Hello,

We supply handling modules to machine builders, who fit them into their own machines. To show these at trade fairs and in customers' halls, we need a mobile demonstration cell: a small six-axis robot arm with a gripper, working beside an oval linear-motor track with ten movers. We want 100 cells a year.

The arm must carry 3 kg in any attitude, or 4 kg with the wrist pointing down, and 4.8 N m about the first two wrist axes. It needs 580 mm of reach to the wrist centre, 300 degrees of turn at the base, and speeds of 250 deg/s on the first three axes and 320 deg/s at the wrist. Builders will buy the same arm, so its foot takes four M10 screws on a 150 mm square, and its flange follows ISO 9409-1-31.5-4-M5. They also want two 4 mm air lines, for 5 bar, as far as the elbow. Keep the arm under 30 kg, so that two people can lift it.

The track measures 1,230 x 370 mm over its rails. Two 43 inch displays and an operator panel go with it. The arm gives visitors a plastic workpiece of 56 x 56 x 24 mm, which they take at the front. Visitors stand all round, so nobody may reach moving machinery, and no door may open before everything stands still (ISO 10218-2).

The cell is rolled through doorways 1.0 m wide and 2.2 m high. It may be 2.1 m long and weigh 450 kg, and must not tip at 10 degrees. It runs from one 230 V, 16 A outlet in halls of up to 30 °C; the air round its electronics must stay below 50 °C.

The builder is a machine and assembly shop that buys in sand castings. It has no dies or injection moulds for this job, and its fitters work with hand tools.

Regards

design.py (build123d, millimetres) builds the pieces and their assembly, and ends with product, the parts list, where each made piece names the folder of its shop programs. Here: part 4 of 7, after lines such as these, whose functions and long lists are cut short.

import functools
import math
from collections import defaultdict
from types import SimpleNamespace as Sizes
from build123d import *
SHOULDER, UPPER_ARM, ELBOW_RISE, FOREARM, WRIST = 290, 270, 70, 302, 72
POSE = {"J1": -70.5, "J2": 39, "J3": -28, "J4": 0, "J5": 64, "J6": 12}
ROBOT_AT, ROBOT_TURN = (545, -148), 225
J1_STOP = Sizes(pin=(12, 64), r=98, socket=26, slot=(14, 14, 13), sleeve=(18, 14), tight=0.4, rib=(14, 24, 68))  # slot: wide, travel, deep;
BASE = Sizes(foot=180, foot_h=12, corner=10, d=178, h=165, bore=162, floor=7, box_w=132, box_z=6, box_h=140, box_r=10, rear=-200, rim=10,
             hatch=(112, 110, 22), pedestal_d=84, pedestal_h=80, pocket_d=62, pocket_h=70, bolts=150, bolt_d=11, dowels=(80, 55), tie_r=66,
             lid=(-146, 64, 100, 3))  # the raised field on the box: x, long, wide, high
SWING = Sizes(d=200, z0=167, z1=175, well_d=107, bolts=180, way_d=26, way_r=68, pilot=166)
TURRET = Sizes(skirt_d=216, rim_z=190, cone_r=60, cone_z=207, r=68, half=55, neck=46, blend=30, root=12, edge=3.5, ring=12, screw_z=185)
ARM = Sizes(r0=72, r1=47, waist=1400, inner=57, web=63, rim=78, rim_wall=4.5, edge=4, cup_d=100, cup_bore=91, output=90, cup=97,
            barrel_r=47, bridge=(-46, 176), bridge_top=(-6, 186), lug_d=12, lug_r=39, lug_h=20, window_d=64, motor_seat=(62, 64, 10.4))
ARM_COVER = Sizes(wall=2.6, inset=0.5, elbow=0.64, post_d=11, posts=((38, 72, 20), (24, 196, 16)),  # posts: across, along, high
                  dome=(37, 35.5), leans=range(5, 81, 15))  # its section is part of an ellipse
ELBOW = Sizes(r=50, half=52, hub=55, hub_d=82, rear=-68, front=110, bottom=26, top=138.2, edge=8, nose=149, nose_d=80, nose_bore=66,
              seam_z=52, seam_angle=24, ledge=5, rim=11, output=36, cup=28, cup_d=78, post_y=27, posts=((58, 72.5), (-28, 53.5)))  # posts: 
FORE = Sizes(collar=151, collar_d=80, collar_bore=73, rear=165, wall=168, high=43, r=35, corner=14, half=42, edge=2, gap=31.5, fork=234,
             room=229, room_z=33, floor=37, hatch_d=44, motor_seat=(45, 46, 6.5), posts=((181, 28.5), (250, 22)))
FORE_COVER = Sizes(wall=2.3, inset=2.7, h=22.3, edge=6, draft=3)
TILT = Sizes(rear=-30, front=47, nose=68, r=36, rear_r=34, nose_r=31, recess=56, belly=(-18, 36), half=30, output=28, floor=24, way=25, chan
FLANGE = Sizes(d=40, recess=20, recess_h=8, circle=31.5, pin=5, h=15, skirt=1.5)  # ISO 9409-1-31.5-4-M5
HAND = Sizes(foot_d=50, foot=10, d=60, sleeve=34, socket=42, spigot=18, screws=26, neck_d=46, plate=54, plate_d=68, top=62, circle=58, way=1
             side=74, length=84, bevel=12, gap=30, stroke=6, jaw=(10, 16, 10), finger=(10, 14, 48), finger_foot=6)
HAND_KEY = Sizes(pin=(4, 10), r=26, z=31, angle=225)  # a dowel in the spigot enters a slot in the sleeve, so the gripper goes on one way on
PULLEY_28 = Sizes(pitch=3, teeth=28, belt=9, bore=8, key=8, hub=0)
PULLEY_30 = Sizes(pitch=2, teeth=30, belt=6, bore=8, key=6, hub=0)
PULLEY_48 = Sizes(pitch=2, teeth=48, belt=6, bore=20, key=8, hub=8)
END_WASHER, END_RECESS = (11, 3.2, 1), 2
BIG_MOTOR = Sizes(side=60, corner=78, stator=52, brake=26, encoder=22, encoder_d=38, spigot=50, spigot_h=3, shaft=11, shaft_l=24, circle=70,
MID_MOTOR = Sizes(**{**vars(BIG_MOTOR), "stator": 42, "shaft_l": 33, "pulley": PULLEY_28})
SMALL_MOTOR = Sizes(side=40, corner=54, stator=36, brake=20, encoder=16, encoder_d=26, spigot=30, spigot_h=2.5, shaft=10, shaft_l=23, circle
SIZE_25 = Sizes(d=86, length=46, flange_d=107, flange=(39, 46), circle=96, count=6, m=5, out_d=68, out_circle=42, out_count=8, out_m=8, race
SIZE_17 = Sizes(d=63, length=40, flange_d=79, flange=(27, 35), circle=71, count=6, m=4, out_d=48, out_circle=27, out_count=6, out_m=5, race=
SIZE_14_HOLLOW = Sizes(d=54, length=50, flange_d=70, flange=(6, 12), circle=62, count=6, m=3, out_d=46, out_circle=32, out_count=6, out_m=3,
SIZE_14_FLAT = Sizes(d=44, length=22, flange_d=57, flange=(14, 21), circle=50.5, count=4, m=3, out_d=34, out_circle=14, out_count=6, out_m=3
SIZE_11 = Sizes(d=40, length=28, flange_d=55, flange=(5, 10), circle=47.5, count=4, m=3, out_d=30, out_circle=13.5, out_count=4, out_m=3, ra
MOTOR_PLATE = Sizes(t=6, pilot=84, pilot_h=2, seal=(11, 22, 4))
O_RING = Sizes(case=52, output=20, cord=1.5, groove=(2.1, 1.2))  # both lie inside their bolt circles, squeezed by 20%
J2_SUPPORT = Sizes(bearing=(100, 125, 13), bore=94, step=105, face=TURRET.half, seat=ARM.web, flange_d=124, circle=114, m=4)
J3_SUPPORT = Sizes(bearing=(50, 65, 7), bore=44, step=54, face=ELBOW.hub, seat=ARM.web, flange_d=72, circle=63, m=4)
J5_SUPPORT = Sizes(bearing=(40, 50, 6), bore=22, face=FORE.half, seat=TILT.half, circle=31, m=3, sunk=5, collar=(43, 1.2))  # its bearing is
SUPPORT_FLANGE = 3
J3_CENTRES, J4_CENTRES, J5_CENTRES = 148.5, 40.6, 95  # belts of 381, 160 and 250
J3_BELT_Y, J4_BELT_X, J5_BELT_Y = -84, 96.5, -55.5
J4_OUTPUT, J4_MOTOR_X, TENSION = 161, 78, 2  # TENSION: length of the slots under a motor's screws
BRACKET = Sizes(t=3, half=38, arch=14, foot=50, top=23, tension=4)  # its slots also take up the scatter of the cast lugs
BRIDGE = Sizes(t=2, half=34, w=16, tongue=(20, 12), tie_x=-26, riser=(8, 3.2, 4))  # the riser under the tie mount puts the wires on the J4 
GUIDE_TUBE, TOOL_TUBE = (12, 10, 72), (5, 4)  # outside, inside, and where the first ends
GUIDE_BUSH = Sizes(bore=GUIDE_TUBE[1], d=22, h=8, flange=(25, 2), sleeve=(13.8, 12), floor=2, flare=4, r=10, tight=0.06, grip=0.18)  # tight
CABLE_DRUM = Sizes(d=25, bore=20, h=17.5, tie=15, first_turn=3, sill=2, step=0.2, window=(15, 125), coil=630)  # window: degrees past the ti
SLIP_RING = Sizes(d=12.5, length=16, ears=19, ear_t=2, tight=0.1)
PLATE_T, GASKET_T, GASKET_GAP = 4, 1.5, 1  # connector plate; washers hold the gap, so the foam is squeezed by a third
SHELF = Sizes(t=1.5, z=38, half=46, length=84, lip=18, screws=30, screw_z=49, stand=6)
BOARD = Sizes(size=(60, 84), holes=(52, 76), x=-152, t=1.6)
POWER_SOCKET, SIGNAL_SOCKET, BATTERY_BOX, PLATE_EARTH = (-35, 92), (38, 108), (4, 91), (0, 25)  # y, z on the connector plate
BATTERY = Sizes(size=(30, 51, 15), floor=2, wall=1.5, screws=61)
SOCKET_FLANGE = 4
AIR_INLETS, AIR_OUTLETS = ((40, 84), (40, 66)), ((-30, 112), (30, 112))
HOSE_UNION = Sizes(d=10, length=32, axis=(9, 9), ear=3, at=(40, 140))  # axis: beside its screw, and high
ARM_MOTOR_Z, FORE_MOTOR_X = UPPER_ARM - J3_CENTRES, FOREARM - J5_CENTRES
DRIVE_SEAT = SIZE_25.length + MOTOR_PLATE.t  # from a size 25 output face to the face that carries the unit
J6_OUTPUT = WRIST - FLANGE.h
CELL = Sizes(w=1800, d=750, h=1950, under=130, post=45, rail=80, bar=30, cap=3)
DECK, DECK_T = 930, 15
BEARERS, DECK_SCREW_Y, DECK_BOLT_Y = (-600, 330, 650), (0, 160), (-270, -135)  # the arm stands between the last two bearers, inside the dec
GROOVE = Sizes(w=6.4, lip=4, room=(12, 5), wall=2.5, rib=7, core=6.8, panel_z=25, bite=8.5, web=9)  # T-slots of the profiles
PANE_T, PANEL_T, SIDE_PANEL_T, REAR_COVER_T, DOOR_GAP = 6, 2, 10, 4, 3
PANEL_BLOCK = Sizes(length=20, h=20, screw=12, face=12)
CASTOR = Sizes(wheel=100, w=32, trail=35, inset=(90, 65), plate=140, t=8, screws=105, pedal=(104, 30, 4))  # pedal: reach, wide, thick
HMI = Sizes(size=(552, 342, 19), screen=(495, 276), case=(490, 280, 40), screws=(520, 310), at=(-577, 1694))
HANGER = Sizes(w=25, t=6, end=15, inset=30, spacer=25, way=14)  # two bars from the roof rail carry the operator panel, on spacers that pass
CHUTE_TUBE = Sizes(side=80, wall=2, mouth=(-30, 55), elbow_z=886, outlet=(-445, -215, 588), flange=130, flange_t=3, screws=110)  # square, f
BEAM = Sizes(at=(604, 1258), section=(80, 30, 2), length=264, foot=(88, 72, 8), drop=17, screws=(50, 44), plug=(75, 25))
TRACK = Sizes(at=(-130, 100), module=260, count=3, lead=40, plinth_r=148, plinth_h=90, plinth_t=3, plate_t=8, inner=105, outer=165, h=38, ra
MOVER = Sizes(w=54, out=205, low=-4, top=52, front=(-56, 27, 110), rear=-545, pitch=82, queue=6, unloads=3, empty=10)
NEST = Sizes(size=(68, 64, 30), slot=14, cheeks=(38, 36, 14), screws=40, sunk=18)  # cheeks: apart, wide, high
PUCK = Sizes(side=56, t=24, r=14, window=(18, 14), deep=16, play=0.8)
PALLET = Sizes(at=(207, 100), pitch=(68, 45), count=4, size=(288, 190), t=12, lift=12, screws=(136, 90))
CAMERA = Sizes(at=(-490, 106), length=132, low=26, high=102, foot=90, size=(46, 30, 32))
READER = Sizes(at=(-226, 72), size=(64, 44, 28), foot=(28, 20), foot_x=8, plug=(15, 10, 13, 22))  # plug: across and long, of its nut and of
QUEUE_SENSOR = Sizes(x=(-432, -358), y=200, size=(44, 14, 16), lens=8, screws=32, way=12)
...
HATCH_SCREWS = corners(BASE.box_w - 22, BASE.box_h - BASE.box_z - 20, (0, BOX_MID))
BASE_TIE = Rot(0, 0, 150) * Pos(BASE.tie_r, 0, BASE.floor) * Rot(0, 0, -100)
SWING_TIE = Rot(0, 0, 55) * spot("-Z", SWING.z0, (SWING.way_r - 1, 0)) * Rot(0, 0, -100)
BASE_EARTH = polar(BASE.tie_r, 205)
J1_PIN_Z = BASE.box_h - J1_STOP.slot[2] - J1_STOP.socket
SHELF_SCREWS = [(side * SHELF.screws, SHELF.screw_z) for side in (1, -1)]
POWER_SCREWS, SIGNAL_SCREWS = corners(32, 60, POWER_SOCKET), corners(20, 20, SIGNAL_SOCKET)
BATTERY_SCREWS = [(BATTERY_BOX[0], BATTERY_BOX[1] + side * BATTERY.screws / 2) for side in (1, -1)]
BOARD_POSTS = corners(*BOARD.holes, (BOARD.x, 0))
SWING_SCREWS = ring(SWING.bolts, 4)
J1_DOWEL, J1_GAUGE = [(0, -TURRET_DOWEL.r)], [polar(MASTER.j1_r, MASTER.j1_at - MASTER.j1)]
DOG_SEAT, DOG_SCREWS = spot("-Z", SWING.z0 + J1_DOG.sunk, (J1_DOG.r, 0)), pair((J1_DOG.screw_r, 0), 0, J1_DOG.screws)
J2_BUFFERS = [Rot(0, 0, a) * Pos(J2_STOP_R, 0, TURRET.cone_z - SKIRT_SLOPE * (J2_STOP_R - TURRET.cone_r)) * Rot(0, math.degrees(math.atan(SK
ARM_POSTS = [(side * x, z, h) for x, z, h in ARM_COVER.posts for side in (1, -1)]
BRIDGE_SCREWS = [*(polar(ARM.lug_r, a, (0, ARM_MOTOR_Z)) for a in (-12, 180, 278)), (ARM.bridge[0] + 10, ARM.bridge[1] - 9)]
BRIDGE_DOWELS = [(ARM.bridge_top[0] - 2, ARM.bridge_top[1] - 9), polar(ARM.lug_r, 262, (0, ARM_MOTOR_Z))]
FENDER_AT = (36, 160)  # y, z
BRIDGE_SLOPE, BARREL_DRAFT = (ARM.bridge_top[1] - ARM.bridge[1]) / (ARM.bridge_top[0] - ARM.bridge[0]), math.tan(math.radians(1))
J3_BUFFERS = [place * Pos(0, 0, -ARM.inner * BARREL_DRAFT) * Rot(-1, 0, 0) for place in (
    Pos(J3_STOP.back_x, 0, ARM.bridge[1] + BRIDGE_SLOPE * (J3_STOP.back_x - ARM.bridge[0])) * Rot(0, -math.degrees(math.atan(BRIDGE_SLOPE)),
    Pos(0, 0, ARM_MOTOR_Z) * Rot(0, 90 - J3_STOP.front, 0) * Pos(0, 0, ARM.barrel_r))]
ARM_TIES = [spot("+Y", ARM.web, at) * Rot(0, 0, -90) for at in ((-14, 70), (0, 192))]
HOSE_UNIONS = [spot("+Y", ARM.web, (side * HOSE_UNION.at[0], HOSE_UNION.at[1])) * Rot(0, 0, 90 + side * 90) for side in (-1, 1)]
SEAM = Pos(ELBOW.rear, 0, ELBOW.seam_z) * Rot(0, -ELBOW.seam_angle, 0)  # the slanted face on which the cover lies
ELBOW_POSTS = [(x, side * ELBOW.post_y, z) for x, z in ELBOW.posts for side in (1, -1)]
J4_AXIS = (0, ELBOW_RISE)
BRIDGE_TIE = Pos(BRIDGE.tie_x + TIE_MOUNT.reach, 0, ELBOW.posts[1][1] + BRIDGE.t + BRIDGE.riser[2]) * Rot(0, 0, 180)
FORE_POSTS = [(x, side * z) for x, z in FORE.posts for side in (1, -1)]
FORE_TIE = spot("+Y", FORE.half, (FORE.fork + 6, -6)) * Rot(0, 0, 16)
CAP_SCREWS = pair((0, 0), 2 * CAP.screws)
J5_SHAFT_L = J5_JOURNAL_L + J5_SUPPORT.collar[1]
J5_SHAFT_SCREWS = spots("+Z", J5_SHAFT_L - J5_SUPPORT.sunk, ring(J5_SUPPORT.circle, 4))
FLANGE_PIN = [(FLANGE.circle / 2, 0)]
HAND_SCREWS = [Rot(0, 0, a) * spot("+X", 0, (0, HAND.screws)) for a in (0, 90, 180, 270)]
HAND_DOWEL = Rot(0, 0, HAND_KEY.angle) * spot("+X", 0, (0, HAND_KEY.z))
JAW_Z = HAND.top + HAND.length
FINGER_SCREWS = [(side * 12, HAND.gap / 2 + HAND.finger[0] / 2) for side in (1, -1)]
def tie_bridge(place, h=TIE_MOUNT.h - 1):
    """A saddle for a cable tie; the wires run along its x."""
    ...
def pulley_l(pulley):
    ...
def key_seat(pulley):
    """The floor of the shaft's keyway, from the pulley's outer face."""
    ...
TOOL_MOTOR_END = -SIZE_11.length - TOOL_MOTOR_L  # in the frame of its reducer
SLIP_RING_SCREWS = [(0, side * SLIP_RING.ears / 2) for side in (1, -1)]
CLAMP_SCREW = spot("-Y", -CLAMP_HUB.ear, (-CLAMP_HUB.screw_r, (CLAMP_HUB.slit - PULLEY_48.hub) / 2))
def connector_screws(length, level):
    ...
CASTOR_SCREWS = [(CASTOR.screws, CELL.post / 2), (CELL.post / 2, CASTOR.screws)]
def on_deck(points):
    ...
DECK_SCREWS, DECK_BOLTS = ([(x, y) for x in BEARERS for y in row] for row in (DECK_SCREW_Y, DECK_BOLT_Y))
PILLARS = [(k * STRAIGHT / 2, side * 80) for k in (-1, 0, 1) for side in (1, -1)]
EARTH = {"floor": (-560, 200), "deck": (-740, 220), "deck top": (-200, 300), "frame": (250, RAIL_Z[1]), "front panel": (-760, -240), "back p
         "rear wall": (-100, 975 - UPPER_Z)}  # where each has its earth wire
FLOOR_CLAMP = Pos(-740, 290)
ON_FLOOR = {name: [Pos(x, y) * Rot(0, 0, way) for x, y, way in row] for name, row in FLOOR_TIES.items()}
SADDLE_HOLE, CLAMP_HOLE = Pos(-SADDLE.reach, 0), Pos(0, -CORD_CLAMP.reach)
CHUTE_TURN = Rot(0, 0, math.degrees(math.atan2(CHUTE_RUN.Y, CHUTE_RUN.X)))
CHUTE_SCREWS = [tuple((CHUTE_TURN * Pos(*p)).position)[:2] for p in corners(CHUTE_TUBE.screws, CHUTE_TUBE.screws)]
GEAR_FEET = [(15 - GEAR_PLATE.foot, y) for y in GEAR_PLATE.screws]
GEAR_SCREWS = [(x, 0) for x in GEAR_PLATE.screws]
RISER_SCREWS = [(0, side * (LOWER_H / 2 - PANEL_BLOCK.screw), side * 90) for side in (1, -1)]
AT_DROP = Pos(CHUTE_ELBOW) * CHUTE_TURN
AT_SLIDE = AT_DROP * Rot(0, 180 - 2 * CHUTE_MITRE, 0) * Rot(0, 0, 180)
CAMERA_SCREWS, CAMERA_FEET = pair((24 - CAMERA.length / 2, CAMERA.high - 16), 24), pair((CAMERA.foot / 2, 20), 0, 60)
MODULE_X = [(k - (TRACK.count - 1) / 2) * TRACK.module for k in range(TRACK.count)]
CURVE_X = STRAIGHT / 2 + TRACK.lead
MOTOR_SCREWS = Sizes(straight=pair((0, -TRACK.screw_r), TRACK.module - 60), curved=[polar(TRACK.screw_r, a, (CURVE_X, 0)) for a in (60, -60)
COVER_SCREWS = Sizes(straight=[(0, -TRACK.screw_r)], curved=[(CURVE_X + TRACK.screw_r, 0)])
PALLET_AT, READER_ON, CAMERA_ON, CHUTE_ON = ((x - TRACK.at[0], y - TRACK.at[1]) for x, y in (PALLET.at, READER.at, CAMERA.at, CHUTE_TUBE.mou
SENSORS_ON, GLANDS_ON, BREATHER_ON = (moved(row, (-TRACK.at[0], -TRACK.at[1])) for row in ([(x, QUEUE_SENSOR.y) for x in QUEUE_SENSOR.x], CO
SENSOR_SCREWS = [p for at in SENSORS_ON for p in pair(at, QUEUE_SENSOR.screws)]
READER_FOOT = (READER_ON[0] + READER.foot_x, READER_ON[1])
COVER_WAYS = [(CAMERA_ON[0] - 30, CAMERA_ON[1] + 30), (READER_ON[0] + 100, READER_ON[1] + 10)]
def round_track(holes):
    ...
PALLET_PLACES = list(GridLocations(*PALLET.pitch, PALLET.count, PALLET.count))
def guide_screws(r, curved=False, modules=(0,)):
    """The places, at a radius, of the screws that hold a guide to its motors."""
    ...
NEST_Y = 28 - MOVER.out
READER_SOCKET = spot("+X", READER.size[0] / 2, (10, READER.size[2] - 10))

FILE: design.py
@piece
def make_slot_saddle():
    """Its two legs snap behind the lips of a slot, which runs along x."""
    half, catch = GROOVE.w / 2, -GROOVE.lip
    with BuildPart() as saddle:
        pad(Location(), SADDLE.w, SADDLE.w, 3, SADDLE.t)
        tie_bridge(Pos(0, 0, 1), SADDLE.h - 1)
        with BuildSketch(Plane.YZ):
            Polygon((half, 0), (half - 1, 0), (half - 1, catch - 2), (half - 0.3, catch - 2), (half + SADDLE.barb, catch), (half, catch), align=None)
            mirror(about=Plane.YZ)
        extrude(amount=SADDLE.w / 2, both=True)
    return saddle.part


CLAMP_AXIS = CORD_CLAMP.bore / 2 + CORD_CLAMP.t


@piece
def make_cord_clamp():
    """The cable runs along x."""
    with BuildPart() as clamp:
        disc(2 * CLAMP_AXIS, -CORD_CLAMP.w / 2, CORD_CLAMP.w / 2, at=[spot("+X", 0, (0, CLAMP_AXIS))])
        block(CORD_CLAMP.w, (-CORD_CLAMP.reach - CORD_CLAMP.w / 2, 0), (0, 2 * CORD_CLAMP.t))
        disc(CORD_CLAMP.bore, -CORD_CLAMP.w, CORD_CLAMP.w, at=[spot("+X", 0, (0, CLAMP_AXIS))], mode=CUT)
        drilled([CLAMP_HOLE * Pos(0, 0, 2 * CORD_CLAMP.t)], CLEAR[5], 2 * CORD_CLAMP.t)
    return clamp.part


@piece
def make_stud():
    with BuildPart() as part:
        disc(5, 0, 10)
    return part.part


# ---------------------------------------------------------------- Places and order of assembly
PLACES, BODIES, JOINS, ORDER = defaultdict(list), defaultdict(list, cell=[]), [], []
_benches = [ORDER]


def point(place, x=0, y=0, z=0):
    return [round(v, 3) for v in (place * Pos(x, y, z)).position]


def toward(place, way="+Z"):
    return [round(v, 6) for v in (place * Pos(*WAYS.get(way, way))).position - place.position]


def put(name, body, *places):
    first = len(PLACES[name]) + 1
    PLACES[name] += places
    copies = [f"{name}-{first + k}" for k in range(len(places))]
    BODIES[body] += copies
    return copies


def step(copies, way, travel):
    _benches[-1].append({"put": copies, "from": way, "travel": travel})
    return copies


def fit(name, body, place, way="+Z", travel=60, join=None):
    """Puts one copy in from a way of its own frame; join is (other copy, how)."""
    copy, = step(put(name, body, place), toward(place, way), travel)
    if join:
        JOINS.append([copy, *join])
    return copy


def screws(name, body, frame, at, travel=None):
    # In arm, hand and movers every thread has a locking patch (DIN 267-28), and the screws of the reducers' outputs are class 12.9; drawn plain
    places = [frame * place for place in at]
    return step(put(name, body, *places), toward(places[0]), travel or int(name.rpartition("x")[2]) + 2)


class Aside:
    """The steps of a with block are done on the bench, as a group."""

    def __init__(self, name):
        self.name = name

    def __enter__(self):
        _benches.append([])

    def __exit__(self, *error):
        ORDER.append({"group": self.name, "steps": _benches.pop()})


AT_BASE = Pos(*ROBOT_AT, DECK) * Rot(0, 0, ROBOT_TURN)
AT_TURRET = AT_BASE * Rot(0, 0, POSE["J1"])
AT_ARM = AT_TURRET * Pos(0, 0, SHOULDER) * Rot(0, POSE["J2"], 0)
AT_ELBOW = AT_ARM * Pos(0, 0, UPPER_ARM) * Rot(0, POSE["J3"], 0)
AT_FORE = AT_ELBOW * Pos(0, 0, ELBOW_RISE) * Rot(POSE["J4"], 0, 0)
AT_WRIST = AT_FORE * Pos(FOREARM, 0, 0) * Rot(0, POSE["J5"] + 90, 0)
AT_TOOL = AT_WRIST * Pos(0, 0, WRIST) * Rot(0, 0, POSE["J6"])
AT_PLATE = AT_BASE * Plane((BASE.rear - GASKET_GAP, 0, 0), x_dir=(0, -1, 0), z_dir=(-1, 0, 0)).location
REDUCER = {"J1": AT_TURRET * spot("-Z", BASE.pedestal_h), "J2": AT_TURRET * spot("-Y", -ARM.output, (0, SHOULDER)),
           "J3": AT_ARM * spot("+Y", -ELBOW.output, (0, UPPER_ARM)), "J4": AT_ELBOW * spot("+X", J4_OUTPUT, J4_AXIS),
           "J5": AT_FORE * spot("+Y", -TILT.output, (FOREARM, 0)), "J6": AT_WRIST * Pos(0, 0, J6_OUTPUT)}
OUTPUT = {"J1": AT_BASE * spot("-Z", BASE.pedestal_h), "J2": AT_ARM * spot("-Y", -ARM.output), "J3": AT_ELBOW * spot("+Y", -ELBOW.output),
          "J4": AT_FORE * spot("+X", J4_OUTPUT), "J5": AT_WRIST * spot("+Y", -TILT.output), "J6": AT_TOOL * Pos(0, 0, -FLANGE.h)}
MOTOR = {**{j: REDUCER[j] * Pos(0, 0, -DRIVE_SEAT - MOTOR_PLATE.pilot_h) for j in ("J1", "J2")},
         "J3": AT_ARM * spot("-Y", -ARM.inner, (0, ARM_MOTOR_Z)), "J4": AT_ELBOW * spot("+X", J4_MOTOR_X, (0, ELBOW_RISE + J4_CENTRES)),
         "J5": AT_FORE * spot("-Y", -FORE.floor, (FORE_MOTOR_X, 0)) * Rot(0, 0, -90)}
LINKS = {"J1": ("cell", "turret"), "J2": ("turret", "upper arm"), "J3": ("upper arm", "elbow"), "J4": ("elbow", "forearm"), "J5": ("forearm", "wrist"), "J6": ("wrist", "hand")}
DRIVE = defaultdict(Sizes)  # the copies of each axis' drive


def fit_motor(joint, name, body, way="-Z", travel=40):
    drive, at = DRIVE[joint], MOTOR[joint]
    parts = [put(f"{name} {part}", f"{joint} rotor" if part == "rotor" else body, at)[0] for part in ("stator", "rotor", "brake", "encoder")]
    drive.stator, drive.rotor, drive.brake, drive.encoder = step(parts, toward(at, way), travel)


def reducer_parts(joint, name, case_body, output_body, input_body):
    drive = DRIVE[joint]
    drive.spline, = put(f"{name} circular spline", case_body, REDUCER[joint])
    drive.flexspline, = put(f"{name} flexspline", output_body, OUTPUT[joint])
    drive.generator, = put(f"{name} wave generator", input_body, REDUCER[joint])
    return [drive.spline, drive.flexspline, drive.generator]


def flange_screws(joint, unit, name, body, way):
    return screws(name, body, REDUCER[joint], spots(way, -unit.flange[way == "-Z"], ring(unit.circle, unit.count)))


def output_screws(joint, unit, name, body, wall):
    return screws(name, body, OUTPUT[joint], spots("+Z", wall, ring(unit.out_circle, unit.out_count)), 180 if joint == "J4" else 110)


def fit_pulley(pulley, body, face):
    """Key, pulley, and what holds it on."""
    fit(f"Key 2x2x{pulley.key}", body, face * key_seat(pulley), travel=4)
    copy = fit(f"Pulley {pulley.teeth}T", body, face, travel=pulley_l(pulley) + 4)
    if pulley.hub:
        screws("Screw M3x10", body, face, [CLAMP_SCREW])
    else:
        fit("End washer", body, face * Pos(0, 0, -END_RECESS), travel=6)
        screws("Button screw M3x8", body, face, spots("+Z", END_WASHER[2] - END_RECESS))
    return copy


def fit_belt(joint, name, place):
    DRIVE[joint].belt, = put(name, LINKS[joint][0], place)
    _benches[-1].append({"put": [DRIVE[joint].belt], "in_place": "wound"})  # it is endless, and goes on together with its pulleys


def fit_bearing(joint, support, name, frame, housing, housing_body, shaft_body):
    at = frame * spot("+Y", support.face - 1 - support.bearing[2])
    outer, inner = step(put(f"{name} outer ring", housing_body, at) + put(f"{name} inner ring", shaft_body, at), toward(at), 20)
    JOINS.append([outer, housing, "press"])


def fit_hollow_shaft(joint, support, frame, body, screw):
    at = frame * spot("+Y", support.seat)
    fit(f"{joint} hollow shaft", body, at, travel=30)
    screws(screw, body, at, spots("+Z", SUPPORT_FLANGE, ring(support.circle, 4)))


def fit_tie_mount(body, place, screw="Button screw M3x6"):
    mount = fit("Tie mount", body, place, travel=10)
    screws(screw, body, place, spots("+Z", 2))
    return mount


def shoulder_drive(joint, output_body):
    """Motor, plate and size 25 reducer, the same for J1 and J2."""
    at = REDUCER[joint] * Pos(0, 0, -SIZE_25.length)
    with Aside(f"{joint} drive"):
        plate = fit("Motor plate", "turret", at)
        fit("Shaft seal", "turret", at * Pos(0, 0, MOTOR_PLATE.pilot_h - MOTOR_PLATE.seal[2] - 0.5), travel=10, join=(plate, "press"))
        fit_motor(joint, "Motor 300 W", "turret")
        screws("Screw M5x12", "turret", at, spots("+Z", -5.2, ring(BIG_MOTOR.circle, 4)))
        fit("Case O ring", "turret", at * Pos(0, 0, O_RING.groove[1] / 2), travel=10)
        step(reducer_parts(joint, "Size 25", "turret", output_body, f"{joint} rotor"), toward(at), 30)
        screws("Screw M4x12", f"{joint} rotor", MOTOR[joint], spots("+Z", BIG_MOTOR.shaft_l + 4), 45)
        fit("Output O ring", output_body, OUTPUT[joint] * Pos(0, 0, -O_RING.groove[1] / 2), travel=10)


def assemble_arm():
    shoulder_drive("J1", "cell")
    shoulder_drive("J2", "upper arm")
    with Aside("swing unit"):
        plate = fit("Swing plate", "turret", AT_TURRET)
        fit("Turret dowel", "turret", AT_TURRET * Pos(*J1_DOWEL[0], SWING.z0), travel=30, join=(plate, "press"))
        fit("Stop dog", "turret", AT_TURRET, "-Z", 20)
        screws("Screw M5x12", "turret", AT_TURRET, spots("+Z", SWING.z1, DOG_SCREWS))
        step(["@J1 drive"], [0, 0, -1], 120)
        flange_screws("J1", SIZE_25, "Screw M5x25", "turret", "+Z")
        TIES["swing"] = fit_tie_mount("turret", AT_TURRET * SWING_TIE)
    with Aside("J4 motor"):
        fit("Motor bracket", "elbow", AT_ELBOW)
        fit_motor("J4", "Motor 80 W", "elbow")
        screws("Screw M3x8", "elbow", MOTOR["J4"], spots("+Z", BRACKET.t, ring(SMALL_MOTOR.circle, 4)))
        DRIVE["J4"].driver = fit_pulley(PULLEY_30, "J4 rotor", MOTOR["J4"] * spot("+Z", SMALL_MOTOR.shaft_l))
    with Aside("connector plate"):
        shelf = fit("Board shelf", "cell", AT_BASE)
        for place in spots("-Z", -SHELF.t, SHELF_SCREWS):
            fit("Clinch nut", "cell", AT_PLATE * place, travel=5, join=(shelf, "press"))
        for place in spots("+Z", SHELF.z - SHELF.t, BOARD_POSTS):
            fit("Board standoff", "cell", AT_BASE * place, "-Z", 12, (shelf, "press"))
        fit("Connector plate", "cell", AT_PLATE)
        earth_stud("connector plate", AT_PLATE * spot("-Z", 0, PLATE_EARTH))
        screws("Button screw M4x10", "cell", AT_PLATE, spots("+Z", PLATE_T, SHELF_SCREWS))
        holder = fit("Battery holder", "cell", AT_PLATE * spot("-Z", 0, BATTERY_BOX))
        screws("Button screw M3x6", "cell", AT_PLATE, spots("-Z", -BATTERY.floor, BATTERY_SCREWS))
        fit("Encoder board", "cell", AT_BOARD, travel=10)
        screws("Button screw M3x6", "cell", AT_BOARD, spots("+Z", BOARD.t, corners(*BOARD.holes)))
        for name, centre, holes in (("Power socket", POWER_SOCKET, POWER_SCREWS), ("Signal socket", SIGNAL_SOCKET, SIGNAL_SCREWS)):
            fit(name, "cell", AT_PLATE * Pos(*centre, PLATE_T))
            screws("Screw M3x8", "cell", AT_PLATE, spots("+Z", PLATE_T + SOCKET_FLANGE, holes))
        for centre in AIR_INLETS:
            fit("Air union", "cell", AT_PLATE * Pos(*centre, PLATE_T))
            fit("Union nut", "cell", AT_PLATE * spot("-Z", 0, centre), travel=15)
        fit("Battery pack", "cell", AT_PLATE * spot("-Z", -BATTERY.floor, BATTERY_BOX), join=(holder, "snap"))
        fit("Plate gasket", "cell", AT_PLATE * Pos(0, 0, -GASKET_T), "-Z", 100)
        screws("Washer M5", "cell", AT_PLATE, spots("-Z", 0, HATCH_SCREWS), 10)
    with Aside("arm"):
        # J1 and J2
        base = fit("Base", "cell", AT_BASE)
        TIES["base"] = fit_tie_mount("cell", AT_BASE * BASE_TIE)
        earth_stud("base", AT_BASE * Pos(*BASE_EARTH, BASE.floor))
        at = AT_BASE * Pos(-J1_STOP.r, 0, J1_PIN_Z)
        pin = fit("Stop pin", "cell", at, join=(base, "glue"))  # retaining compound
        fit("Stop sleeve", "cell", at * Pos(0, 0, J1_STOP.pin[1] - J1_STOP.sleeve[1]), travel=20, join=(pin, "press"))
        fit("J1 wiper ring", "cell", AT_BASE * Pos(0, 0, BASE.h), join=(base, "glue"))
        # The loop harness is tied to the swing unit on the bench. With the unit hanging over the open base, it is laid round the pedestal and tied there
        step(["@swing unit"], [0, 0, 1], 100)
        output_screws("J1", SIZE_25, "Screw M8x20", "cell", BASE.pedestal_h - BASE.pocket_h)
        turret = fit("Turret", "turret", AT_TURRET, travel=80)
        screws("Screw M6x18", "turret", AT_TURRET, spots("+Z", TURRET.screw_z, SWING_SCREWS))
        for place in J2_BUFFERS:
            fit("Stop buffer", "turret", AT_TURRET * place, travel=10)
        step(["@J2 drive"], toward(REDUCER["J2"]), 130)
        flange_screws("J2", SIZE_25, "Screw M5x25", "turret", "+Z")
        fit_bearing("J2", J2_SUPPORT, "Bearing 61820", AT_ARM, turret, "turret", "upper arm")
        arm = fit("Upper arm", "upper arm", AT_ARM, "-Y", 130)
        output_screws("J2", SIZE_25, "Screw M8x16", "upper arm", ARM.cup - ARM.output)
        for place in spots("+Y", ARM.inner - 7, BRIDGE_DOWELS):
            fit("Bridge dowel", "upper arm", AT_ARM * place, join=(arm, "press"))
        for name, place in zip(("Stop buffer", "Long stop buffer"), J3_BUFFERS):
            fit(name, "upper arm", AT_ARM * place, travel=10)
        fender = AT_ARM * spot("-X", ARM.bridge[0] + (ARM.inner + FENDER_AT[0]) * BARREL_DRAFT, FENDER_AT) * Rot(0, 1, 0)
        fit("Fender", "upper arm", fender)
        screws("Button screw M4x8", "upper arm", fender * Rot(0, -1, 0), spots("+Z", 3.5))
        # J3
        fit_motor("J3", "Motor 200 W", "upper arm", travel=160)
        screws("Screw M5x16", "upper arm", MOTOR["J3"], spots("+Z", ARM.web - ARM.inner, ring(MID_MOTOR.circle, 4)))
        step(reducer_parts("J3", "Size 17", "upper arm", "elbow", "J3 input"), toward(REDUCER["J3"], "-Z"), 50)
        flange_screws("J3", SIZE_17, "Screw M4x14", "upper arm", "-Z")
        housing = fit("Elbow housing", "elbow", AT_ELBOW, "+Y", 130)
        output_screws("J3", SIZE_17, "Screw M5x16", "elbow", ELBOW.output - ELBOW.cup)
        fit_bearing("J3", J3_SUPPORT, "Bearing 61810", AT_ELBOW, housing, "elbow", "upper arm")
        fit("Arm plate", "upper arm", AT_ARM, "+Y")
        screws("Screw M5x16", "upper arm", AT_ARM, spots("+Y", ARM.web, BRIDGE_SCREWS))
        fit_hollow_shaft("J2", J2_SUPPORT, AT_ARM, "upper arm", "Button screw M4x8")
        fit_hollow_shaft("J3", J3_SUPPORT, AT_ARM * Pos(0, 0, UPPER_ARM), "upper arm", "Button screw M4x8")
        TIES["arm"] = [fit_tie_mount("upper arm", AT_ARM * place) for place in ARM_TIES]
        for place in HOSE_UNIONS:
            fit("Hose union", "upper arm", AT_ARM * place, travel=20)
            screws("Button screw M3x8", "upper arm", AT_ARM * place, spots("+Z", HOSE_UNION.ear))
        DRIVE["J3"].driver = fit_pulley(PULLEY_28, "J3 rotor", MOTOR["J3"] * spot("+Z", MID_MOTOR.shaft_l))
        DRIVE["J3"].driven = fit_pulley(PULLEY_28, "J3 input", REDUCER["J3"] * spot("-Z", -SIZE_17.shaft_l))
        fit_belt("J3", "J3 belt", AT_ARM * spot("-Y", J3_BELT_Y, (0, UPPER_ARM)) * Rot(0, 0, -90))
        # J4
        step(reducer_parts("J4", "Hollow size 14", "elbow", "forearm", "J4 input"), toward(REDUCER["J4"]), 70)
        flange_screws("J4", SIZE_14_HOLLOW, "Screw M3x12", "elbow", "+Z")
        DRIVE["J4"].driven = fit_pulley(PULLEY_48, "J4 input", REDUCER["J4"] * spot("-Z", -SIZE_14_HOLLOW.shaft_l))
        with Aside("guide tube"):
            tube = fit("Guide tube", "forearm", AT_FORE * spot("+X", GUIDE_TUBE[2]))
            bush = fit("Guide bush", "forearm", AT_FORE * spot("+X", J4_OUTPUT), travel=15, join=(tube, "press"))
        step(["@guide tube"], toward(AT_FORE, "+X"), 100)
        fit("Guide bush", "forearm", AT_FORE * spot("-X", GUIDE_TUBE[2] - GUIDE_BUSH.floor), travel=160, join=(tube, "press"))
        screws("Air outlet", "elbow", AT_ELBOW, spots("+X", ELBOW.front, AIR_OUTLETS), 12)
        _benches[-1].append({"put": ["@J4 motor"], "path": [toward(AT_ELBOW, (-12, 0, 0)), toward(AT_ELBOW, (0, 0, 80))]})
        fit_belt("J4", "J4 belt", AT_ELBOW * spot("+X", J4_BELT_X, J4_AXIS) * Rot(0, 0, 90))
        fit("Cable bridge", "elbow", AT_ELBOW * Pos(0, 0, ELBOW.posts[1][1]), travel=25)
        for (x, z), t, name in zip(ELBOW.posts, (BRACKET.t, BRIDGE.t), ("Spacer M4x60", "Spacer M4x80")):
            screws(name, "elbow", AT_ELBOW, spots("+Z", z + t, [(x, ELBOW.post_y), (x, -ELBOW.post_y)]), 20)
        fit("Tie riser", "elbow", AT_ELBOW * BRIDGE_TIE * Pos(0, 0, -BRIDGE.riser[2]), travel=10)
        TIES["bridge"] = fit_tie_mount("elbow", AT_ELBOW * BRIDGE_TIE, "Button screw M3x10")
        forearm = fit("Forearm", "forearm", AT_FORE, "+X", join=(bush, "press"))
        output_screws("J4", SIZE_14_HOLLOW, "Screw M3x14", "forearm", FORE.wall + 1 - J4_OUTPUT)
        fit("Hatch plug", "forearm", AT_FORE * spot("+X", FORE.fork), travel=110, join=(forearm, "press"))
        # J5
        fit_motor("J5", "Motor 80 W", "forearm", travel=110)
        screws("Screw M3x12", "forearm", MOTOR["J5"], spots("+Z", FORE.half - FORE.floor, ring(SMALL_MOTOR.circle, 4)))
        fit_bearing("J5", J5_SUPPORT, "Bearing 61708", AT_WRIST, forearm, "forearm", "wrist")
        step(put("Wrist body", "wrist", AT_WRIST), toward(AT_FORE, "+X"), 100)
        step(reducer_parts("J5", "Flat size 14", "forearm", "wrist", "J5 input"), toward(REDUCER["J5"], "-Z"), 30)
        flange_screws("J5", SIZE_14_FLAT, "Screw M3x14", "forearm", "-Z")
        output_screws("J5", SIZE_14_FLAT, "Screw M3x10", "wrist", TILT.output - TILT.floor)
        at = AT_WRIST * spot("+Y", J5_SUPPORT.seat)
        shaft = fit("J5 hollow shaft", "wrist", at, travel=30)
        screws("Screw M3x14", "wrist", at, J5_SHAFT_SCREWS)
        fit("Cable drum", "wrist", AT_DRUM, travel=30, join=(shaft, "glue"))
        DRIVE["J5"].driver = fit_pulley(PULLEY_30, "J5 rotor", MOTOR["J5"] * spot("+Z", SMALL_MOTOR.shaft_l))
        DRIVE["J5"].driven = fit_pulley(PULLEY_30, "J5 input", REDUCER["J5"] * spot("-Z", -SIZE_14_FLAT.shaft_l))
        fit_belt("J5", "J5 belt", AT_FORE * spot("-Y", J5_BELT_Y, (FOREARM, 0)) * Rot(0, 0, 180))
        TIES["forearm"] = fit_tie_mount("forearm", AT_FORE * FORE_TIE)
        # J6
        drive, at = DRIVE["J6"], REDUCER["J6"]
        parts = [put(f"J6 {part}", "J6 rotor" if part == "rotor" else "wrist", at)[0] for part in ("stator", "rotor", "brake", "encoder")]
        drive.stator, drive.rotor, drive.brake, drive.encoder = parts
        step(parts + reducer_parts("J6", "Size 11", "wrist", "hand", "J6 rotor"), toward(at), 110)
        flange_screws("J6", SIZE_11, "Screw M3x12", "wrist", "+Z")
        flange = fit("Tool flange", "hand", AT_TOOL)
        output_screws("J6", SIZE_11, "Screw M3x12", "hand", FLANGE.h - FLANGE.recess_h)
        tube = fit("Tool tube", "hand", at * Pos(0, 0, TOOL_MOTOR_END), travel=120, join=(flange, "glue"))
        case, rotor = step(put("Slip ring case", "wrist", AT_SLIP_RING) + put("Slip ring rotor", "hand", AT_SLIP_RING), toward(AT_SLIP_RING), 20)
        JOINS.append([rotor, tube, "press"])
        screws("Screw M2x6", "wrist", AT_SLIP_RING, spots("+Z", SLIP_RING.ear_t, SLIP_RING_SCREWS))
        # The arm harness is drawn in, and it and the connector plate are plugged to the loop harness; then the covers
        step(["@connector plate"], toward(AT_PLATE), 110)
        screws("Button screw M4x12", "cell", AT_PLATE, spots("+Z", PLATE_T, HATCH_SCREWS))
        cap = AT_WRIST * spot("-Z", TILT.rear)
        fit("Wrist cap", "wrist", cap)
        screws("Screw M3x10", "wrist", cap, spots("+Z", 4, CAP_SCREWS), 32)
        for side in (1, -1):
            cover = AT_ARM * Plane((0, side * ARM.rim, 0), x_dir=(-side, 0, 0), z_dir=(0, side, 0)).location
            fit("Arm cover", "upper arm", cover)
            screws("Button screw M4x10", "upper arm", cover, [Pos(x, y, h + ARM_COVER.wall) for x, y, h in ARM_POSTS])
            cover = AT_FORE * spot("+Y" if side > 0 else "-Y", side * FORE.half)
            screws("Spacer M3x20", "forearm", cover, spots("+Z", 0, FORE_POSTS), 12)
            fit("Forearm cover", "forearm", cover)
            screws("Button screw M3x8", "forearm", cover, spots("+Z", FORE_COVER.h, FORE_POSTS))
        step(put("Elbow cover", "elbow", AT_ELBOW * SEAM), toward(AT_ELBOW), 90)
        screws("Button screw M4x10", "elbow", AT_ELBOW, [Pos(x, y, ELBOW.top) for x, y, z in ELBOW_POSTS])


def assemble_hand():
    with Aside("gripper"):
        jaws = put("Gripper jaw", "left jaw", AT_TOOL) + put("Gripper jaw", "right jaw", AT_TOOL * Rot(0, 0, 180))
        step(put("Gripper body", "hand", AT_TOOL) + jaws, toward(AT_TOOL), 20)
        plate = fit("Gripper plate", "hand", AT_TOOL, "-Z")
        screws("Screw M4x16", "hand", AT_TOOL, spots("-Z", HAND.plate, ring(HAND.circle, 4)))
        fit("Hand dowel", "hand", AT_TOOL * HAND_DOWEL * Pos(0, 0, HAND_KEY.r - HAND_KEY.pin[1]), travel=12, join=(plate, "press"))
        for body, at in (("left jaw", AT_TOOL), ("right jaw", AT_TOOL * Rot(0, 0, 180))):
            fit("Finger", body, at * spot("-Y", HAND.gap / 2 + HAND.finger[0], (0, JAW_Z + 5)), "+Y")
            screws("Screw M3x10", body, at, spots("+Z", JAW_Z + 5 + HAND.finger_foot, FINGER_SCREWS))
    with Aside("adapter"):
        adapter = fit("Hand adapter", "hand", AT_TOOL)
        fit("Flange dowel", "hand", AT_TOOL * Pos(*FLANGE_PIN[0], -5), "-Z", join=(adapter, "press"))
    step(["@adapter"], toward(AT_TOOL), 60)
    screws("Screw M5x16", "hand", AT_TOOL, spots("+Z", HAND.foot, ring(FLANGE.circle, 4)), 45)
    step(["@gripper"], toward(AT_TOOL), 20)
    for place in HAND_SCREWS:
        screws("Button screw M5x16", "hand", AT_TOOL, [place * Pos(0, 0, HAND.d / 2)])


TIES, SADDLES = {}, defaultdict(list)
AT_BOARD = AT_BASE * Pos(BOARD.x, 0, SHELF.z - SHELF.t + SHELF.stand)
AT_SLIP_RING = REDUCER["J6"] * spot("-Z", TOOL_MOTOR_END)
AT_DRUM = AT_WRIST * spot("+Y", J5_SUPPORT.seat + J5_SHAFT_L) * Rot(0, 0, -CABLE_DRUM.coil)
UP = [0, 0, 1]
AT_TRACK = Pos(*TRACK.at, TRACK_Z)
AT_COVER = AT_TRACK * Pos(0, 0, TRACK.h + TRACK.cover_t)
FLOOR_Z, ROOF_Z = RAIL_Z[0] + GROOVE.panel_z - GROOVE.w / 2 + PANE_T, RAIL_Z[2] + GROOVE.panel_z - GROOVE.w / 2
SIDES = {"front": (0, -1), "right": (1, 0), "back": (0, 1), "left": (-1, 0)}
POSTS, RAILS, HINGE_PINS, BONDS = {}, {}, {}, {}


def facing(side, z, out=0):
    """The middle of a side of the frame: its x to the right as seen from outside, its y up and its z outward."""
    i, j = SIDES[side]
    return Plane((i * (POST_X + out), j * (POST_Y + out), z), x_dir=(-j, i, 0), z_dir=(i, j, 0)).location


AT_FRONT_PANEL, AT_BACK_PANEL = facing("front", LOWER_Z, PANEL_BLOCK.face), facing("back", LOWER_Z, PANEL_BLOCK.face)
AT_WALL = facing("back", UPPER_Z, -PANEL_BLOCK.face) * Rot(0, 180, 0)
WALL_Y = POST_Y - PANEL_BLOCK.face - PANEL_T
AT_BEAM = spot("-Y", WALL_Y, BEAM.at)
AT_HOLDER = Pos(BEAM.at[0], WALL_Y - BEAM.foot[2] - BEAM.length, BEAM.at[1] - BEAM.section[1] / 2)
FRAME_EARTH = spot("+X", -SPAN_X / 2, EARTH["frame"]) * Rot(0, 0, 90)
AT_GUARD_LOCK = {side: Pos(0, GUARD_LOCK.y) * facing(side, RAIL_Z[2], -CELL.post / 2) * Rot(0, 180, 0) for side in ("right", "left")}
AT_SIDE_PANEL, AT_REAR_COVER = facing("left", LOWER_Z, CELL.post / 2), facing("back", UPPER_Z, CELL.post / 2)
AT_PANE = facing("front", UPPER_Z, GROOVE.w / 2)
AT_HANGERS = [spot("-Y", -SPAN_Y / 2 + HANGER.t / 2, at) * Rot(0, turn, 0) * Pos(0, 0, -HANGER.t / 2) for at, turn in zip(pair(HMI.at, HMI.screws[0]), (180, 0))]
HANGER_NUTS = spots("+Y", -SPAN_Y / 2, pair((HMI.at[0], RAIL_Z[2]), HMI.screws[0] - 2 * HANGER.inset))
AT_HMI = spot("-Y", -SPAN_Y / 2 - HANGER.spacer - WASHER[5][2], HMI.at)
AT_BRACKET = AT_COVER * Pos(*CAMERA_ON) * Rot(0, 0, -90)
AT_CAMERA = AT_BRACKET * spot("+X", 2, (24 - CAMERA.length / 2, CAMERA.high - 16))

AT_READER = AT_COVER * Pos(*READER_ON, READER.foot[1])
AT_PALLET = AT_COVER * Pos(*PALLET_AT, PALLET.lift)
IN_PALLET = [AT_PALLET * place * Pos(0, 0, PALLET.t + PUCK.side / 2) * Rot(90, 0, 0) for place in PALLET_PLACES]
PICKED = IN_PALLET.pop(0)
ON_MOVER, IN_NEST = Pos(0, NEST_Y, MOVER.top), Pos(0, 0, NEST.size[2] - NEST.slot + PUCK.side / 2) * Rot(-90, 0, 0)
AT_RISERS = [Pos(x, 0) * facing("back", LOWER_Z, -CELL.post / 2) * Rot(0, 180, 0) for x in RISER.x]
AT_RAIL, AT_DUCT = (spot("+Y", GEAR_PLATE.at[1], (GEAR_PLATE.at[0], FLOOR_Z + z)) * Rot(0, 0, 180) for z in (GEAR_PLATE.rail_z, GEAR_PLATE.duct_z))


def fit_saddles(kind, frame, rows):
    """Named rows of saddles on one face."""
    names, places = zip(*((name, frame * at) for name, row in rows.items() for at in row))
    for name, copy, place in zip(names, screws(kind, "cell", Location(), places, 20), places):
        SADDLES[name].append((copy, place))


def fit_cord_clamp(place):
    fit("Cord clamp", "cell", place, travel=20)
    return place * CLAMP_HOLE * Pos(0, 0, 2 * CORD_CLAMP.t)


def fit_slot_saddles(name, holder, places, way=0, below=0):
    """below: how far they are lifted to their slot."""
    places = [place * Rot(0, 0, way) for place in places]
    copies = put("Slot saddle", "cell", *places)
    ORDER.append({"put": copies, "path": [toward(places[0], (0, 0, 42))] + [[0, 0, -below]] * bool(below)})
    JOINS.extend([copy, holder, "snap"] for copy in copies)
    SADDLES[name] += zip(copies, places)


def earth_stud(name, place):
    BONDS[name] = fit("Earth stud", "cell", place, travel=120), place


def panel_earth(name, panel, frame, way="-Z"):
    """A press stud in a masked spot; its nut clamps the ring terminal."""
    face = frame * spot(way, PANEL_T * (way == "+Z"), EARTH[name])
    BONDS[name] = fit("Press stud", "cell", face * Pos(0, 0, -PANEL_T), "-Z", 14, (panel, "press")), face
    screws("Nut M5", "cell", face, spots("+Z", 1), 12)


def prepare_rail(name, at, length, nuts=()):
    """A rail with a connector in each end, and the slot nuts that it is to carry."""
    with Aside(label := f"{name} {len(PLACES[name]) + 1}"):
        copy = fit(name, "cell", at)
        for place in nuts:
            JOINS.append([step(put("Slot nut", "cell", place), toward(at), length)[0], copy, "clamp"])  # by a spring clip, which isn't drawn
        connectors = [fit("Profile connector", "cell", at * place, "-Z", 40) for place in (spot("-Z", length / 2), spot("+Z", -length / 2))]
        screws("Set screw M4x8", "cell", at, connector_screws(length, GROOVE.core / 2 - 0.05 + 8), 25)
    return f"@{label}", copy, connectors


def clamp_to_posts(connectors):
    for copy in connectors:
        x, y, z = PLACES["Profile connector"][int(copy.rpartition("-")[2]) - 1].position
        JOINS.append([copy, POSTS[math.copysign(1, x), math.copysign(1, y)], "clamp"])  # the set screw draws its head tight by a cone, which isn't drawn


def rail_ring(level):
    """Four rails with what lies between them; they slide down the posts' slots together."""
    z, groups, inside = RAIL_Z[level], {}, []
    for side, (i, j) in SIDES.items():
        at, length = Plane((i * POST_X, j * POST_Y, z), x_dir=(-i, -j, 0), z_dir=(-j, i, 0)).location, SPAN_X if j else SPAN_Y
        nuts = [at * place for place in spots("-Y", -CELL.rail / 2, pair((0, 0), 0, length + 2 * (CELL.post - CASTOR.screws))[::-1])] * (level == 0)
        nuts += [FRAME_EARTH] * (level == 1 and side == "left")
        nuts += [at * Rot(0, 0, 90) for at in reversed(HANGER_NUTS)] * (level == 2 and side == "front")
        if level == 2 and i:
            nuts += [AT_GUARD_LOCK[side] * Pos(*p) * Rot(0, 0, 90) for p in pair((0, 0), GUARD_LOCK.screws)]
        groups[side], RAILS[side, level], connectors = prepare_rail("Long rail" if j else "Short rail", at, length, nuts)
        clamp_to_posts(connectors)
    for name, x, rise, turn in ([], [("Deck bearer", x, 0, 0) for x in BEARERS], [("Roof bar", 0, GROOVE.panel_z, -90)])[level]:
        nuts = [Pos(x, y, DECK - DECK_T) for y in DECK_SCREW_Y[::-1]] * (level == 1)
        group, copy, connectors = prepare_rail(name, spot("-Y", 0, (x, z + rise)) * Rot(0, 0, turn), SPAN_Y, nuts)
        JOINS.extend([connector, RAILS[side, level], "clamp"] for connector, side in zip(connectors, ("front", "back")))
        inside.append(group)
    with Aside(f"ring {level + 1}"):
        for group in inside:
            step([group], UP, 50)
        if level == 0:
            fit("Floor", "cell", Pos(0, 0, FLOOR_Z - PANE_T))
        if level == 2:
            for way in ("+X", "-X"):
                fit("Roof panel", "cell", Pos(WAYS[way][0] * (SPAN_X + CELL.bar) / 4, 0, ROOF_Z), way)
        for side, (i, j) in SIDES.items():
            step([groups[side]], *(([1, 0, 0], SPAN_X) if j and level and side == "front" else ([-1, 0, 0], SPAN_X) if j and level else ([i, j, 0], 40)))
    step([f"@ring {level + 1}"], UP, CELL.h + 60 - z)


def panel_blocks(side, level, at, points):
    for x, y, way in points:
        place = at * Pos(x, y) * Rot(0, 0, way)
        holder = RAILS[side, level + (way == 90)] if abs(way) == 90 else POSTS[math.copysign(1, place.position.X), math.copysign(1, place.position.Y)]
        fit("Panel block", "cell", place, "-X", 12, (holder, "clamp"))  # a quarter turn jams its hammer head, which isn't drawn


def hang_on_studs(what, panel, frame, points, t, studs="Panel stud", washers=True):
    """Studs are pressed flush into a steel panel before it is coated; the piece goes over them from behind, and nuts hold it."""
    for at in spots("-Z", PANEL_T, points):
        fit(studs, "cell", frame * at, "-Z", 14, (panel, "press"))
    step(what, toward(frame, "-Z"), 30)
    if washers:
        screws("Washer M5", "cell", frame, spots("-Z", -t, points), 12)
    screws("Nut M5", "cell", frame, spots("-Z", -t - WASHER[5][2] * washers, points), 12)


def fit_nest(body, place, loaded=True):
    top = place * Pos(0, 0, NEST.size[2])
    nest = fit("Nest", body, top, travel=30)
    screws("Screw M4x20", body, top, spots("+Z", -NEST.sunk, pair((0, 0), 0, NEST.screws)), 40)
    if loaded:
        JOINS.append([step(put("Workpiece", body, place * IN_NEST), UP, 30)[0], nest, "rests"])


def fit_stop_button(place, t):
    fit("Stop button", "cell", place * Pos(0, 0, t))
    fit("Button nut", "cell", place * spot("-Z", 0))


def assemble_frame():
    for name, (i, j), turn in (("Front post", (-1, -1), 0), ("Front post", (1, -1), 90), ("Right post", (1, 1), 180), ("Left post", (-1, 1), 270)):
        POSTS[i, j], = put(name, "cell", Pos(i * POST_X, j * POST_Y) * Rot(0, 0, turn))
    step(list(POSTS.values()), UP, 10)
    rail_ring(0)
    for k, ((i, j), swivel) in enumerate(zip(POSTS, (20, 200, -20, 160)), 1):
        corner = Pos(i * CELL.w / 2, j * CELL.d / 2, CELL.under - CASTOR.t * (i == j))
        step(put("Castor plate", "cell", corner * Plane((0, 0, 0), x_dir=(-i, 0, 0), z_dir=(0, 0, i * j)).location), [0, 0, -1], 20)
        screws("Screw M6x16", "cell", Location(), spots("-Z", CELL.under - CASTOR.t, [(i * (CELL.w / 2 - x), j * (CELL.d / 2 - y)) for x, y in CASTOR_SCREWS]))
        at = Pos(i * (CELL.w / 2 - CASTOR.inset[0]), j * (CELL.d / 2 - CASTOR.inset[1])) * Rot(0, 0, swivel)
        wheel = at * spot("+Y", 0, (CASTOR.trail, CASTOR.wheel / 2))
        step(put("Castor stem", "cell", at) + put("Castor fork", f"castor {k}", at) + put("Castor wheel", f"wheel {k}", wheel), [0, 0, -1], 20)
        screws("Lock nut M12", "cell", at, spots("+Z", CELL.under), 12)
    floor = Pos(0, 0, FLOOR_Z)
    screws("Button screw M5x10", "cell", Location(), [fit_cord_clamp(floor * FLOOR_CLAMP)])
    fit_saddles("Cable saddle", floor, ON_FLOOR)
    fit("Robot controller", "cell", floor * Pos(*CONTROLLER.at))
    screws("Button screw M5x10", "cell", floor, spots("+Z", CONTROLLER.foot, pair(CONTROLLER.at, CONTROLLER.screws)))
    at = floor * Pos(*GEAR_PLATE.at) * Rot(0, 0, 90)
    with Aside("switchgear"):
        fit("Mounting plate", "cell", at)
        for name, place, t in (("DIN rail", AT_RAIL, HAT_RAIL.t), ("Wiring duct", AT_DUCT, DUCT.wall)):
            fit(name, "cell", place)
            screws("Button screw M5x12", "cell", place, spots("+Z", t, GEAR_SCREWS), DUCT.side + 15)
            screws("Nut M5", "cell", place, spots("-Z", -GEAR_PLATE.t, GEAR_SCREWS), 12)
        for name, (size, x) in RAIL_GEAR.items():
            for end in pair((x - GEAR_PLATE.at[0], 0), -size[0] - HAT_RAIL.clamp[0]):
                fit("End clamp", "cell", Pos(*end) * AT_RAIL, "-X", GEAR_PLATE.length + 20, ("DIN rail-1", "clamp"))  # by a screw, which isn't drawn
            fit(name, "cell", Pos(x - GEAR_PLATE.at[0], 0) * AT_RAIL, travel=40, join=("DIN rail-1", "snap"))
    step(["@switchgear"], UP, 60)
    screws("Button screw M5x10", "cell", at, spots("+Z", GEAR_PLATE.t, GEAR_FEET))
    earth_stud("floor", Pos(*EARTH["floor"], FLOOR_Z))
    rail_ring(1)
    for x, at in zip(RISER.x, AT_RISERS):
        panel_blocks("back", 0, Pos(x, 0) * facing("back", LOWER_Z), RISER_SCREWS)
        fit("Cable riser", "cell", at, "-X")
        screws("Button screw M5x16", "cell", at, spots("+Z", RISER.t, [p[:2] for p in RISER_SCREWS]))
    screws("Washer M6", "cell", FRAME_EARTH, spots("+Z", 0), 120)  # serrated, to bite through the anodising
    BONDS["frame"] = screws("Screw M6x10", "cell", FRAME_EARTH, spots("+Z", WASHER[6][2] + 0.8), 120)[0], FRAME_EARTH * Pos(0, 0, WASHER[6][2])
    flange = Pos(*CHUTE_TUBE.mouth, DECK - DECK_T - CHUTE_TUBE.flange_t)
    with Aside("chute"):
        tube = fit("Drop tube", "cell", AT_DROP)
        fit("Slide tube", "cell", AT_SLIDE, join=(tube, "weld"))
        fit("Chute flange", "cell", flange * CHUTE_TURN, "+Z", 170, (tube, "weld"))
    with Aside("deck"):
        deck = fit("Deck", "cell", Pos(0, 0, DECK))
        step(["@chute"], [0, 0, -1], 170)
        screws("Button screw M5x12", "cell", flange, spots("-Z", 0, CHUTE_SCREWS))
    step(["@deck"], UP, CELL.h - DECK + 30)
    screws("Screw M6x16", "cell", Location(), spots("+Z", DECK - DECK_T / 2, DECK_SCREWS))
    screws("Washer M6", "cell", Location(), spots("-Z", DECK - DECK_T - CELL.post, DECK_BOLTS), 40)
    screws("Screw M6x55", "cell", Location(), spots("-Z", DECK - DECK_T - CELL.post - WASHER[6][2], DECK_BOLTS), 90)
    earth_stud("deck", spot("-Z", DECK - DECK_T, EARTH["deck"]))
    earth_stud("deck top", spot("+Z", DECK, EARTH["deck top"]))
    fit_slot_saddles("left_post", POSTS[-1, -1], spots("+Y", -SPAN_Y / 2, [(-POST_X, 400)]), 90)
    fit_slot_saddles("earth_post", POSTS[-1, 1], spots("-Y", SPAN_Y / 2, [(-POST_X, z) for z in (620, 740)]), 90)
    fit_slot_saddles("stop_post", POSTS[1, 1], spots("-Y", SPAN_Y / 2, [(POST_X, z) for z in (640, 400)]), 90)
    for x, y, d in DECK_WAYS.values():
        fit(f"Grommet {d}", "cell", Pos(x, y, DECK), join=(deck, "press"))
    fit("Cone grommet", "cell", Pos(*CONE_GROMMET.at, DECK), join=(deck, "press"))
    for place in spots("+Z", DECK - 7.5, on_deck(BASE_DOWELS)):
        fit("Base dowel", "cell", place, join=(deck, "press"))


def fit_guides(halves, movers):
    """A guide comes with its movers on it; they are pushed along where they hide a screw."""
    copies = {put("Mover", f"mover {k}", AT_TRACK * place)[0]: point(place * ON_MOVER) for k, place in enumerate(movers, 1)}
    rows = [[copy for copy, (x, y, z) in copies.items() if round(y) == level] for level in (NEST_Y, -NEST_Y, None, 0)]
    for name, half, on_it in zip(["Straight guide"] * 2 + ["Curved guide"] * 2, halves * 2, rows):
        step(put(name, "cell", AT_TRACK * half) + on_it, UP if name == "Straight guide" else toward(half, "+X"), 60)
    for screw in (half * place for half in halves for curved in (False, True) for place in guide_screws(TRACK.rail - 7, curved, MODULE_X)):
        screws("Screw M5x20", "cell", AT_TRACK, [screw])
        near_by = {copy: x - screw.position.X for copy, (x, y, z) in copies.items() if abs(y - screw.position.Y) < 5}
        nearest = min(near_by.values(), key=abs, default=MOVER.pitch)
        if abs(nearest) < MOVER.pitch / 2:
            ORDER[-1]["aside"] = {copy: [round(MOVER.pitch / 2 - nearest, 1), 0, 0] for copy in near_by}


def assemble_track():
    under = AT_TRACK * Pos(0, 0, -TRACK.plate_t)
    halves = [Location(), Rot(0, 0, 180)]
    with Aside("plinth"):
        plate = fit("Track plate", "cell", under)
        for half in halves:
            fit("Plinth half", "cell", under * half, "-Z", join=(plate, "weld"))  # TIG stitches
    screws("Spacer M6x90", "cell", under, spots("+Z", -TRACK.plinth_h, PILLARS), 20)
    step(["@plinth"], UP, 110)
    screws("Screw M6x18", "cell", AT_TRACK, spots("+Z", 0, PILLARS))
    for half in halves:
        fit("Curved motor", "cell", AT_TRACK * half)
        for x in MODULE_X:
            fit("Straight motor", "cell", AT_TRACK * half * Pos(x, 0))
    screws("Screw M5x20", "cell", AT_TRACK, spots("+Z", TRACK.foot, round_track(MOTOR_SCREWS)), 50)
    rear = [Pos(MOVER.rear + k * MOVER.pitch - TRACK.at[0], 0) * halves[1] for k in range(MOVER.queue)]
    fit_guides(halves, [*(Pos(x - TRACK.at[0], 0) for x in MOVER.front), *rear, Pos(-CURVE_X, 0) * Rot(0, 0, -90)])
    cover = fit("Track cover", "cell", AT_TRACK * Pos(0, 0, TRACK.h))
    for way in COVER_WAYS:
        fit("Grommet 24", "cell", AT_COVER * Pos(*way), join=(cover, "press"))
    screws("Button screw M5x12", "cell", AT_COVER, spots("+Z", 0, round_track(COVER_SCREWS)))
    for k, place in enumerate(PLACES["Mover"], 1):
        fit_nest(f"mover {k}", place * ON_MOVER, k not in (MOVER.unloads, MOVER.empty))
    step(put("Workpiece", "give-away", PLACES["Mover"][MOVER.unloads - 1] * ON_MOVER * IN_NEST), UP, 30)
    screws("Spacer M4x12", "cell", AT_PALLET, spots("+Z", -PALLET.lift, corners(*PALLET.screws)))
    base = fit("Pallet base", "cell", AT_PALLET)
    fit("Pallet grid", "cell", AT_PALLET * Pos(0, 0, PALLET.t))
    screws("Screw M4x30", "cell", AT_PALLET, spots("+Z", 2 * PALLET.t, corners(*PALLET.screws)))
    JOINS.extend([copy, base, "rests"] for copy in step(put("Workpiece", "cell", *IN_PALLET), UP, 30))
    step(put("Workpiece", "workpiece", PICKED), UP, 30)
    fit("Camera bracket", "cell", AT_BRACKET)
    screws("Button screw M4x6", "cell", AT_BRACKET, spots("+Z", 2, CAMERA_FEET))
    fit("Camera", "cell", AT_CAMERA, travel=20)
    screws("Button screw M4x8", "cell", AT_BRACKET, spots("-X", 0, CAMERA_SCREWS))
    fit("Reader foot", "cell", AT_COVER * Pos(*READER_FOOT))
    fit("Tag reader", "cell", AT_READER)
    fit("Reader plug", "cell", AT_READER * READER_SOCKET, travel=12)
    screws("Queue sensor", "cell", AT_COVER, spots("+Z", 0, SENSORS_ON), 30)
    screws("Screw M3x12", "cell", AT_COVER, spots("+Z", QUEUE_SENSOR.size[2] / 2, SENSOR_SCREWS), 25)
    for name, at in zip(("Blanking gland", "Metal gland", "Breather"), GLANDS_ON + BREATHER_ON):
        fit(name, "cell", AT_COVER * Pos(*at), travel=20)
